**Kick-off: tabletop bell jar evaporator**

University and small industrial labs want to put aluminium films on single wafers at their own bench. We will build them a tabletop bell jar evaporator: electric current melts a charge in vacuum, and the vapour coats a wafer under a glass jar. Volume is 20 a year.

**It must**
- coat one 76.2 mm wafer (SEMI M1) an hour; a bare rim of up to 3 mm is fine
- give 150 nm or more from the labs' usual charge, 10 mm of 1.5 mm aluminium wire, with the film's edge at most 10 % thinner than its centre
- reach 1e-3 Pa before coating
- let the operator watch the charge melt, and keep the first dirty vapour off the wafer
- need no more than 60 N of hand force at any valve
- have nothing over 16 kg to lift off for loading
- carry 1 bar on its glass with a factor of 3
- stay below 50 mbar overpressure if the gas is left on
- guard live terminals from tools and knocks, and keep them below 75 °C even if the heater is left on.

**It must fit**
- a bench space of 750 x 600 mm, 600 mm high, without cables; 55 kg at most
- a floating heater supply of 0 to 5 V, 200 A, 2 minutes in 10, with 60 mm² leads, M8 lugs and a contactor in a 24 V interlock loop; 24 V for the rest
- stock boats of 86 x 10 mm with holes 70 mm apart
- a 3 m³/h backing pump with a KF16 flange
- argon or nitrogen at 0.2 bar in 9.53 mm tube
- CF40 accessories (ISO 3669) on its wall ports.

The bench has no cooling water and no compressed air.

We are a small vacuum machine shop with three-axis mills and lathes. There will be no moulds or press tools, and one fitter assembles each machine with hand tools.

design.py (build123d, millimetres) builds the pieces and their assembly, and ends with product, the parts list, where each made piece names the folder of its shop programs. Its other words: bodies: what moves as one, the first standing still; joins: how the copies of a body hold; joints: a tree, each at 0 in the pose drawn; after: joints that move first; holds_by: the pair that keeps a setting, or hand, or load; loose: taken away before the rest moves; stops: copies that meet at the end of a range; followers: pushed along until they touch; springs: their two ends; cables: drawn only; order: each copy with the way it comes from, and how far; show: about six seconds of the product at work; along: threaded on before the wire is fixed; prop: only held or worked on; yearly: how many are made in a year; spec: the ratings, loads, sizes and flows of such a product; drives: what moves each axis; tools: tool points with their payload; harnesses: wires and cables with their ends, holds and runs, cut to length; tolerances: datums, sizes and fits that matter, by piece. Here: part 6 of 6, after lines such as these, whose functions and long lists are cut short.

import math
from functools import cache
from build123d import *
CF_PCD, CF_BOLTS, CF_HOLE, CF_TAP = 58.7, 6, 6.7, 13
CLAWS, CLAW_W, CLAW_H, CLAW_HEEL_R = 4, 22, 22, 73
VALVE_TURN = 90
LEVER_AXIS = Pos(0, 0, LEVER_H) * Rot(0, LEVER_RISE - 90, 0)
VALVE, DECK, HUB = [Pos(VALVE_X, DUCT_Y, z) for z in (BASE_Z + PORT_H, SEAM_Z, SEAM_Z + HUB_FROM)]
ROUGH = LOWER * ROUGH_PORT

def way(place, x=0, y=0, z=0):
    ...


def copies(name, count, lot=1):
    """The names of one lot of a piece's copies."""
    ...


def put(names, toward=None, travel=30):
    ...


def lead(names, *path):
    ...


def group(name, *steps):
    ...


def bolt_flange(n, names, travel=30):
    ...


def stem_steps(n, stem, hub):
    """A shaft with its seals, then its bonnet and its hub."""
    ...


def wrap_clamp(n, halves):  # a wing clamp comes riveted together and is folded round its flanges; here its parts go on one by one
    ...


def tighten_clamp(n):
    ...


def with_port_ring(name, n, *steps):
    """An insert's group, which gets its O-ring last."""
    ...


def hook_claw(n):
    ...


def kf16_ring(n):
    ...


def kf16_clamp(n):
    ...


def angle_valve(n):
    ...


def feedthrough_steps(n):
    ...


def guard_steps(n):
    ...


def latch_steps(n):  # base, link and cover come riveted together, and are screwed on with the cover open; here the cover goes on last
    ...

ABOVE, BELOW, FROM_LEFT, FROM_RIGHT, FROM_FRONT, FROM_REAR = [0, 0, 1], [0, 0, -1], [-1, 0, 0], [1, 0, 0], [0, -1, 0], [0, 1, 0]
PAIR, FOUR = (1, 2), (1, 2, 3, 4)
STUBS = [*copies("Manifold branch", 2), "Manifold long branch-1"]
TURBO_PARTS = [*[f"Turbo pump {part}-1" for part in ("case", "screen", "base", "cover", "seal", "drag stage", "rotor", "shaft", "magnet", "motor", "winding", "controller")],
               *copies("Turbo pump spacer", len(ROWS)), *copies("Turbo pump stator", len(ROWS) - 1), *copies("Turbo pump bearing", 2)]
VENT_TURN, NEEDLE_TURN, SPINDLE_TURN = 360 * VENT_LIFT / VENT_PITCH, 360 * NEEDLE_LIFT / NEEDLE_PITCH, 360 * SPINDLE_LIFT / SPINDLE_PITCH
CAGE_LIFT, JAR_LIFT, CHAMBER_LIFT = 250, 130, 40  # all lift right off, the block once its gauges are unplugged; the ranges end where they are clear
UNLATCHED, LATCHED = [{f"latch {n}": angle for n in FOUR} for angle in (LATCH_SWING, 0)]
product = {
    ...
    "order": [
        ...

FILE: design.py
        *[put(f"Earth {part}-1", FROM_REAR) for part in ("terminal", "washer", "spring washer", "screw")],
        # Main valve
        put("Pivot bush-1", ABOVE, 115),
        group("disc", put("Valve disc-1"), put("Disc O-ring-1", FROM_LEFT), put("Seal retainer-1", FROM_LEFT), put(copies("Retainer screw", 4), FROM_LEFT)), put("@disc", FROM_LEFT, 60),
        *stem_steps(1, "Valve stem-1", "Lever hub-1"), put("Centring screw-1", FROM_LEFT, 55), put(copies("Disc screw", 2), FROM_LEFT, 55),
        put("Lever rod-1", way(HUB * LEVER_AXIS, z=1)), put(["Ball knob-1", "Ball insert-1"], way(HUB * LEVER_AXIS, z=1)),
        # Bottom, feedthroughs and source: posts and arms are turned until the boat's holes line up, and only then tightened
        group("bottom", put("Bottom plate-1"), put("Bottom O-ring-1", ABOVE)), lead("@bottom", [0, 0, -20]), put(copies("Plate screw", 8), BELOW),
        *feedthrough_steps(1), *feedthrough_steps(2), put("Boat-1", ABOVE), put(copies("Boat clamp", 2), ABOVE), put(copies("Boat screw", 2), ABOVE),
        *[put(name, FROM_REAR, 50) for name in (*copies("Lead clamp half", 2), "Lead clamp plate-1", "Cable clip-1", "Lead clamp screw-1")],
        lead("Drip tray-1", [0, 0, 5], [-52, 0, 0], [0, 0, 140]),
        # Vent valve
        group("adapter", put("Vent flange-1"), put("Vent adapter-1", FROM_FRONT)), with_port_ring("vent port", 3, put("@adapter")), *bolt_flange(3, "@vent port"),
        group("poppet", put("Vent poppet-1"), put("Vent O-ring-1", FROM_REAR), put("Vent stem-1", FROM_RIGHT)),
        group("vent", put("Vent body-1"), put("@poppet", FROM_FRONT, 35), put("Vent rear plate-1", FROM_FRONT, 55), put("Vent retaining screw-1", FROM_RIGHT),
              put("Vent filter-1", FROM_FRONT, 50), put("Vent sleeve-1", FROM_FRONT, 50), put("Vent front plate-1", FROM_FRONT), put(copies("Vent screw", 3), FROM_FRONT, 50),
              put("Vent knob-1", FROM_FRONT), put("Vent knob screw-1", BELOW)),
        put(["KF25 ring-1", "KF25 seal-1"], FROM_FRONT), put("@vent", FROM_FRONT), *wrap_clamp(1, copies("KF25 clamp half", 2, 1)), *tighten_clamp(1),
        # Pump: the screws are started, the pump is seated between their heads, and the claws slide in under them
        put(copies("Claw screw", CLAWS), FROM_LEFT), put(["Inlet ring-1", "Inlet seal-1"], FROM_LEFT), put(TURBO_PARTS, FROM_LEFT, 35), *[hook_claw(n) for n in FOUR],
        # Roughing line: it is clamped together on the bench, and goes on wall port and hose at once
        group("roughing line", put(angle_valve(2)),
              *[step for n, names in ((5, "Roughing pipe-1"), (4, "Backing tee-1"), (3, angle_valve(1))) for step in (put(kf16_ring(n), FROM_LEFT), put(names, FROM_LEFT), *kf16_clamp(n))]),
        put(kf16_ring(1), FROM_REAR), put("Foreline hose-1", FROM_REAR), *kf16_clamp(1), put(kf16_ring(2), FROM_REAR), put(kf16_ring(6), FROM_REAR), put("@roughing line", FROM_REAR),
        *[lead(f"Bulkhead clamp half-{n}", way(ROUGH, x=16 * side), [0, 0, 90]) for n, side in zip(PAIR, (1, -1))],
        *[lead(copies("Bulkhead screw", 3, n), [0, 20.3, 0], [0, 0, 22 * side], [0, 80, 0]) for n, side in zip(PAIR, (1, -1))], *kf16_clamp(2),
        # Liner, manifold and needle valve
        group("liner", put("Liner ring-1"), put("Liner tube-1", BELOW), *[put(f"Glass cradle-{n}", BELOW, 65) for n in PAIR]),
        group("manifold", put("Manifold tube-1"), put(STUBS, FROM_REAR), put("Manifold end-1", FROM_LEFT), put("Manifold flange-1", FROM_RIGHT)),
        group("needle head", put("Needle bonnet-1"), put("Needle stem-1", FROM_REAR, 60), put("Gland O-ring-1", FROM_FRONT, 40), put("Packing follower-1", FROM_FRONT, 40), put("Gland nut-1", FROM_FRONT, 45)),
        group("gas valve", put("Needle body-1"), put("Needle O-ring-1", FROM_FRONT), put("@needle head", FROM_FRONT), put("Needle knob-1", FROM_FRONT), put("Needle knob screw-1", BELOW),
              put("Ferrule-2", FROM_LEFT), put("Tube nut-2", FROM_LEFT)),
        # The upper chamber is fitted out on the bench
        group("shutter drive", put("Shutter housing-1"), put("Top bush-3", FROM_REAR, 40), *stem_steps(2, "Shutter shaft-1", "Shutter knob-1")),
        group("top", put("Upper chamber-1"), *bolt_flange(6, "@shutter drive", 85), put("Shutter blade-1", ABOVE, 70), put(copies("Blade screw", 2), ABOVE, 50), put("@liner", ABOVE, 90),
              put(copies("Holder post", 2), ABOVE), put("Substrate holder-1", ABOVE), put(copies("Holder washer", 2), ABOVE), put(copies("Holder screw", 2), ABOVE),
              put(copies("Cover glass", 2), ABOVE, 70), *bolt_flange(4, "@viewport 1"), *bolt_flange(5, "@viewport 2"),
              put("Flange gasket-2", FROM_LEFT), put("@manifold", FROM_LEFT),
              *[lead(copies(name, CF_BOLTS, 7)[half], [-30, 0, 0], [0, 0, rise]) for name in ("Flange washer", "Flange screw") for half, rise in ((slice(3), 90), (slice(3, None), -60))],
              put("Tube nut-1", FROM_LEFT), put("Ferrule-1", FROM_LEFT), put("@gas valve", FROM_LEFT),
              *[step for n, kind in ((4, "Ion"), (3, "Capacitance"), (2, "Pirani")) for step in (
                  put([f"KF25 ring-{n}", f"KF25 seal-{n}"], FROM_REAR, 100), lead([f"{kind} gauge tube-1", f"{kind} gauge head-1"], [0, 3, 0], [0, 0, 100]), *wrap_clamp(n, copies("KF25 clamp half", 2, n)))],
              *[step for n in (2, 3, 4) for step in tighten_clamp(n)]),
        put("Charge-1", ABOVE), put("Seam O-ring-1", ABOVE), put("@top", ABOVE, CHAMBER_LIFT),
        # Latches, guards, jar and cage
        *[step for n in FOUR for step in latch_steps(n)], *guard_steps(1), *guard_steps(2),
        put("Substrate-1", ABOVE), put("Jar O-ring-1", ABOVE, JAR_LIFT), put("Bell jar-1", ABOVE, JAR_LIFT),
        group("jar cage", put("Cage tube-1"), put("Cage cap-1", ABOVE)), put("@jar cage", ABOVE, CAGE_LIFT),
        # The far plugs and the far earth terminal come on their cables; here they are laid down by themselves
        *[put(end, ABOVE) for end in ("Earth terminal-2", "Supply plug-1", "Wide plug-1", "Wide plug-2", "Narrow plug-1", "Modular plug-1", "Cut-out plug-1")],
    ],
    "show": [
        {"move": {"roughing valve": SPINDLE_TURN}, "seconds": 0.4},
        {"move": {"roughing valve": 0}, "seconds": 0.3},
        {"move": {"foreline valve": SPINDLE_TURN}, "seconds": 0.3},
        {"move": {"main valve": VALVE_TURN}, "seconds": 0.8},
        {"move": {"shutter": VALVE_TURN, "turbo rotor": 2880}, "seconds": 0.7},
        {"move": {"shutter": 0, "main valve": 0}, "seconds": 0.7},
        {"move": {"needle valve": NEEDLE_TURN}, "seconds": 0.5},
        {"move": {"needle valve": 0, "vent valve": VENT_TURN}, "seconds": 0.5},
        {"move": {"cage lift": CAGE_LIFT, **UNLATCHED}, "seconds": 0.6},
        {"move": {"jar lift": JAR_LIFT}, "seconds": 0.6},
        {"move": {"chamber lift": CHAMBER_LIFT}, "seconds": 0.7},
        {"move": {"chamber lift": 0}, "seconds": 0.6},
        {"move": {"jar lift": 0, "vent valve": 0, "foreline valve": 0, **LATCHED}, "seconds": 0.6},
        {"move": {"cage lift": 0}, "seconds": 0.4},
    ],
}
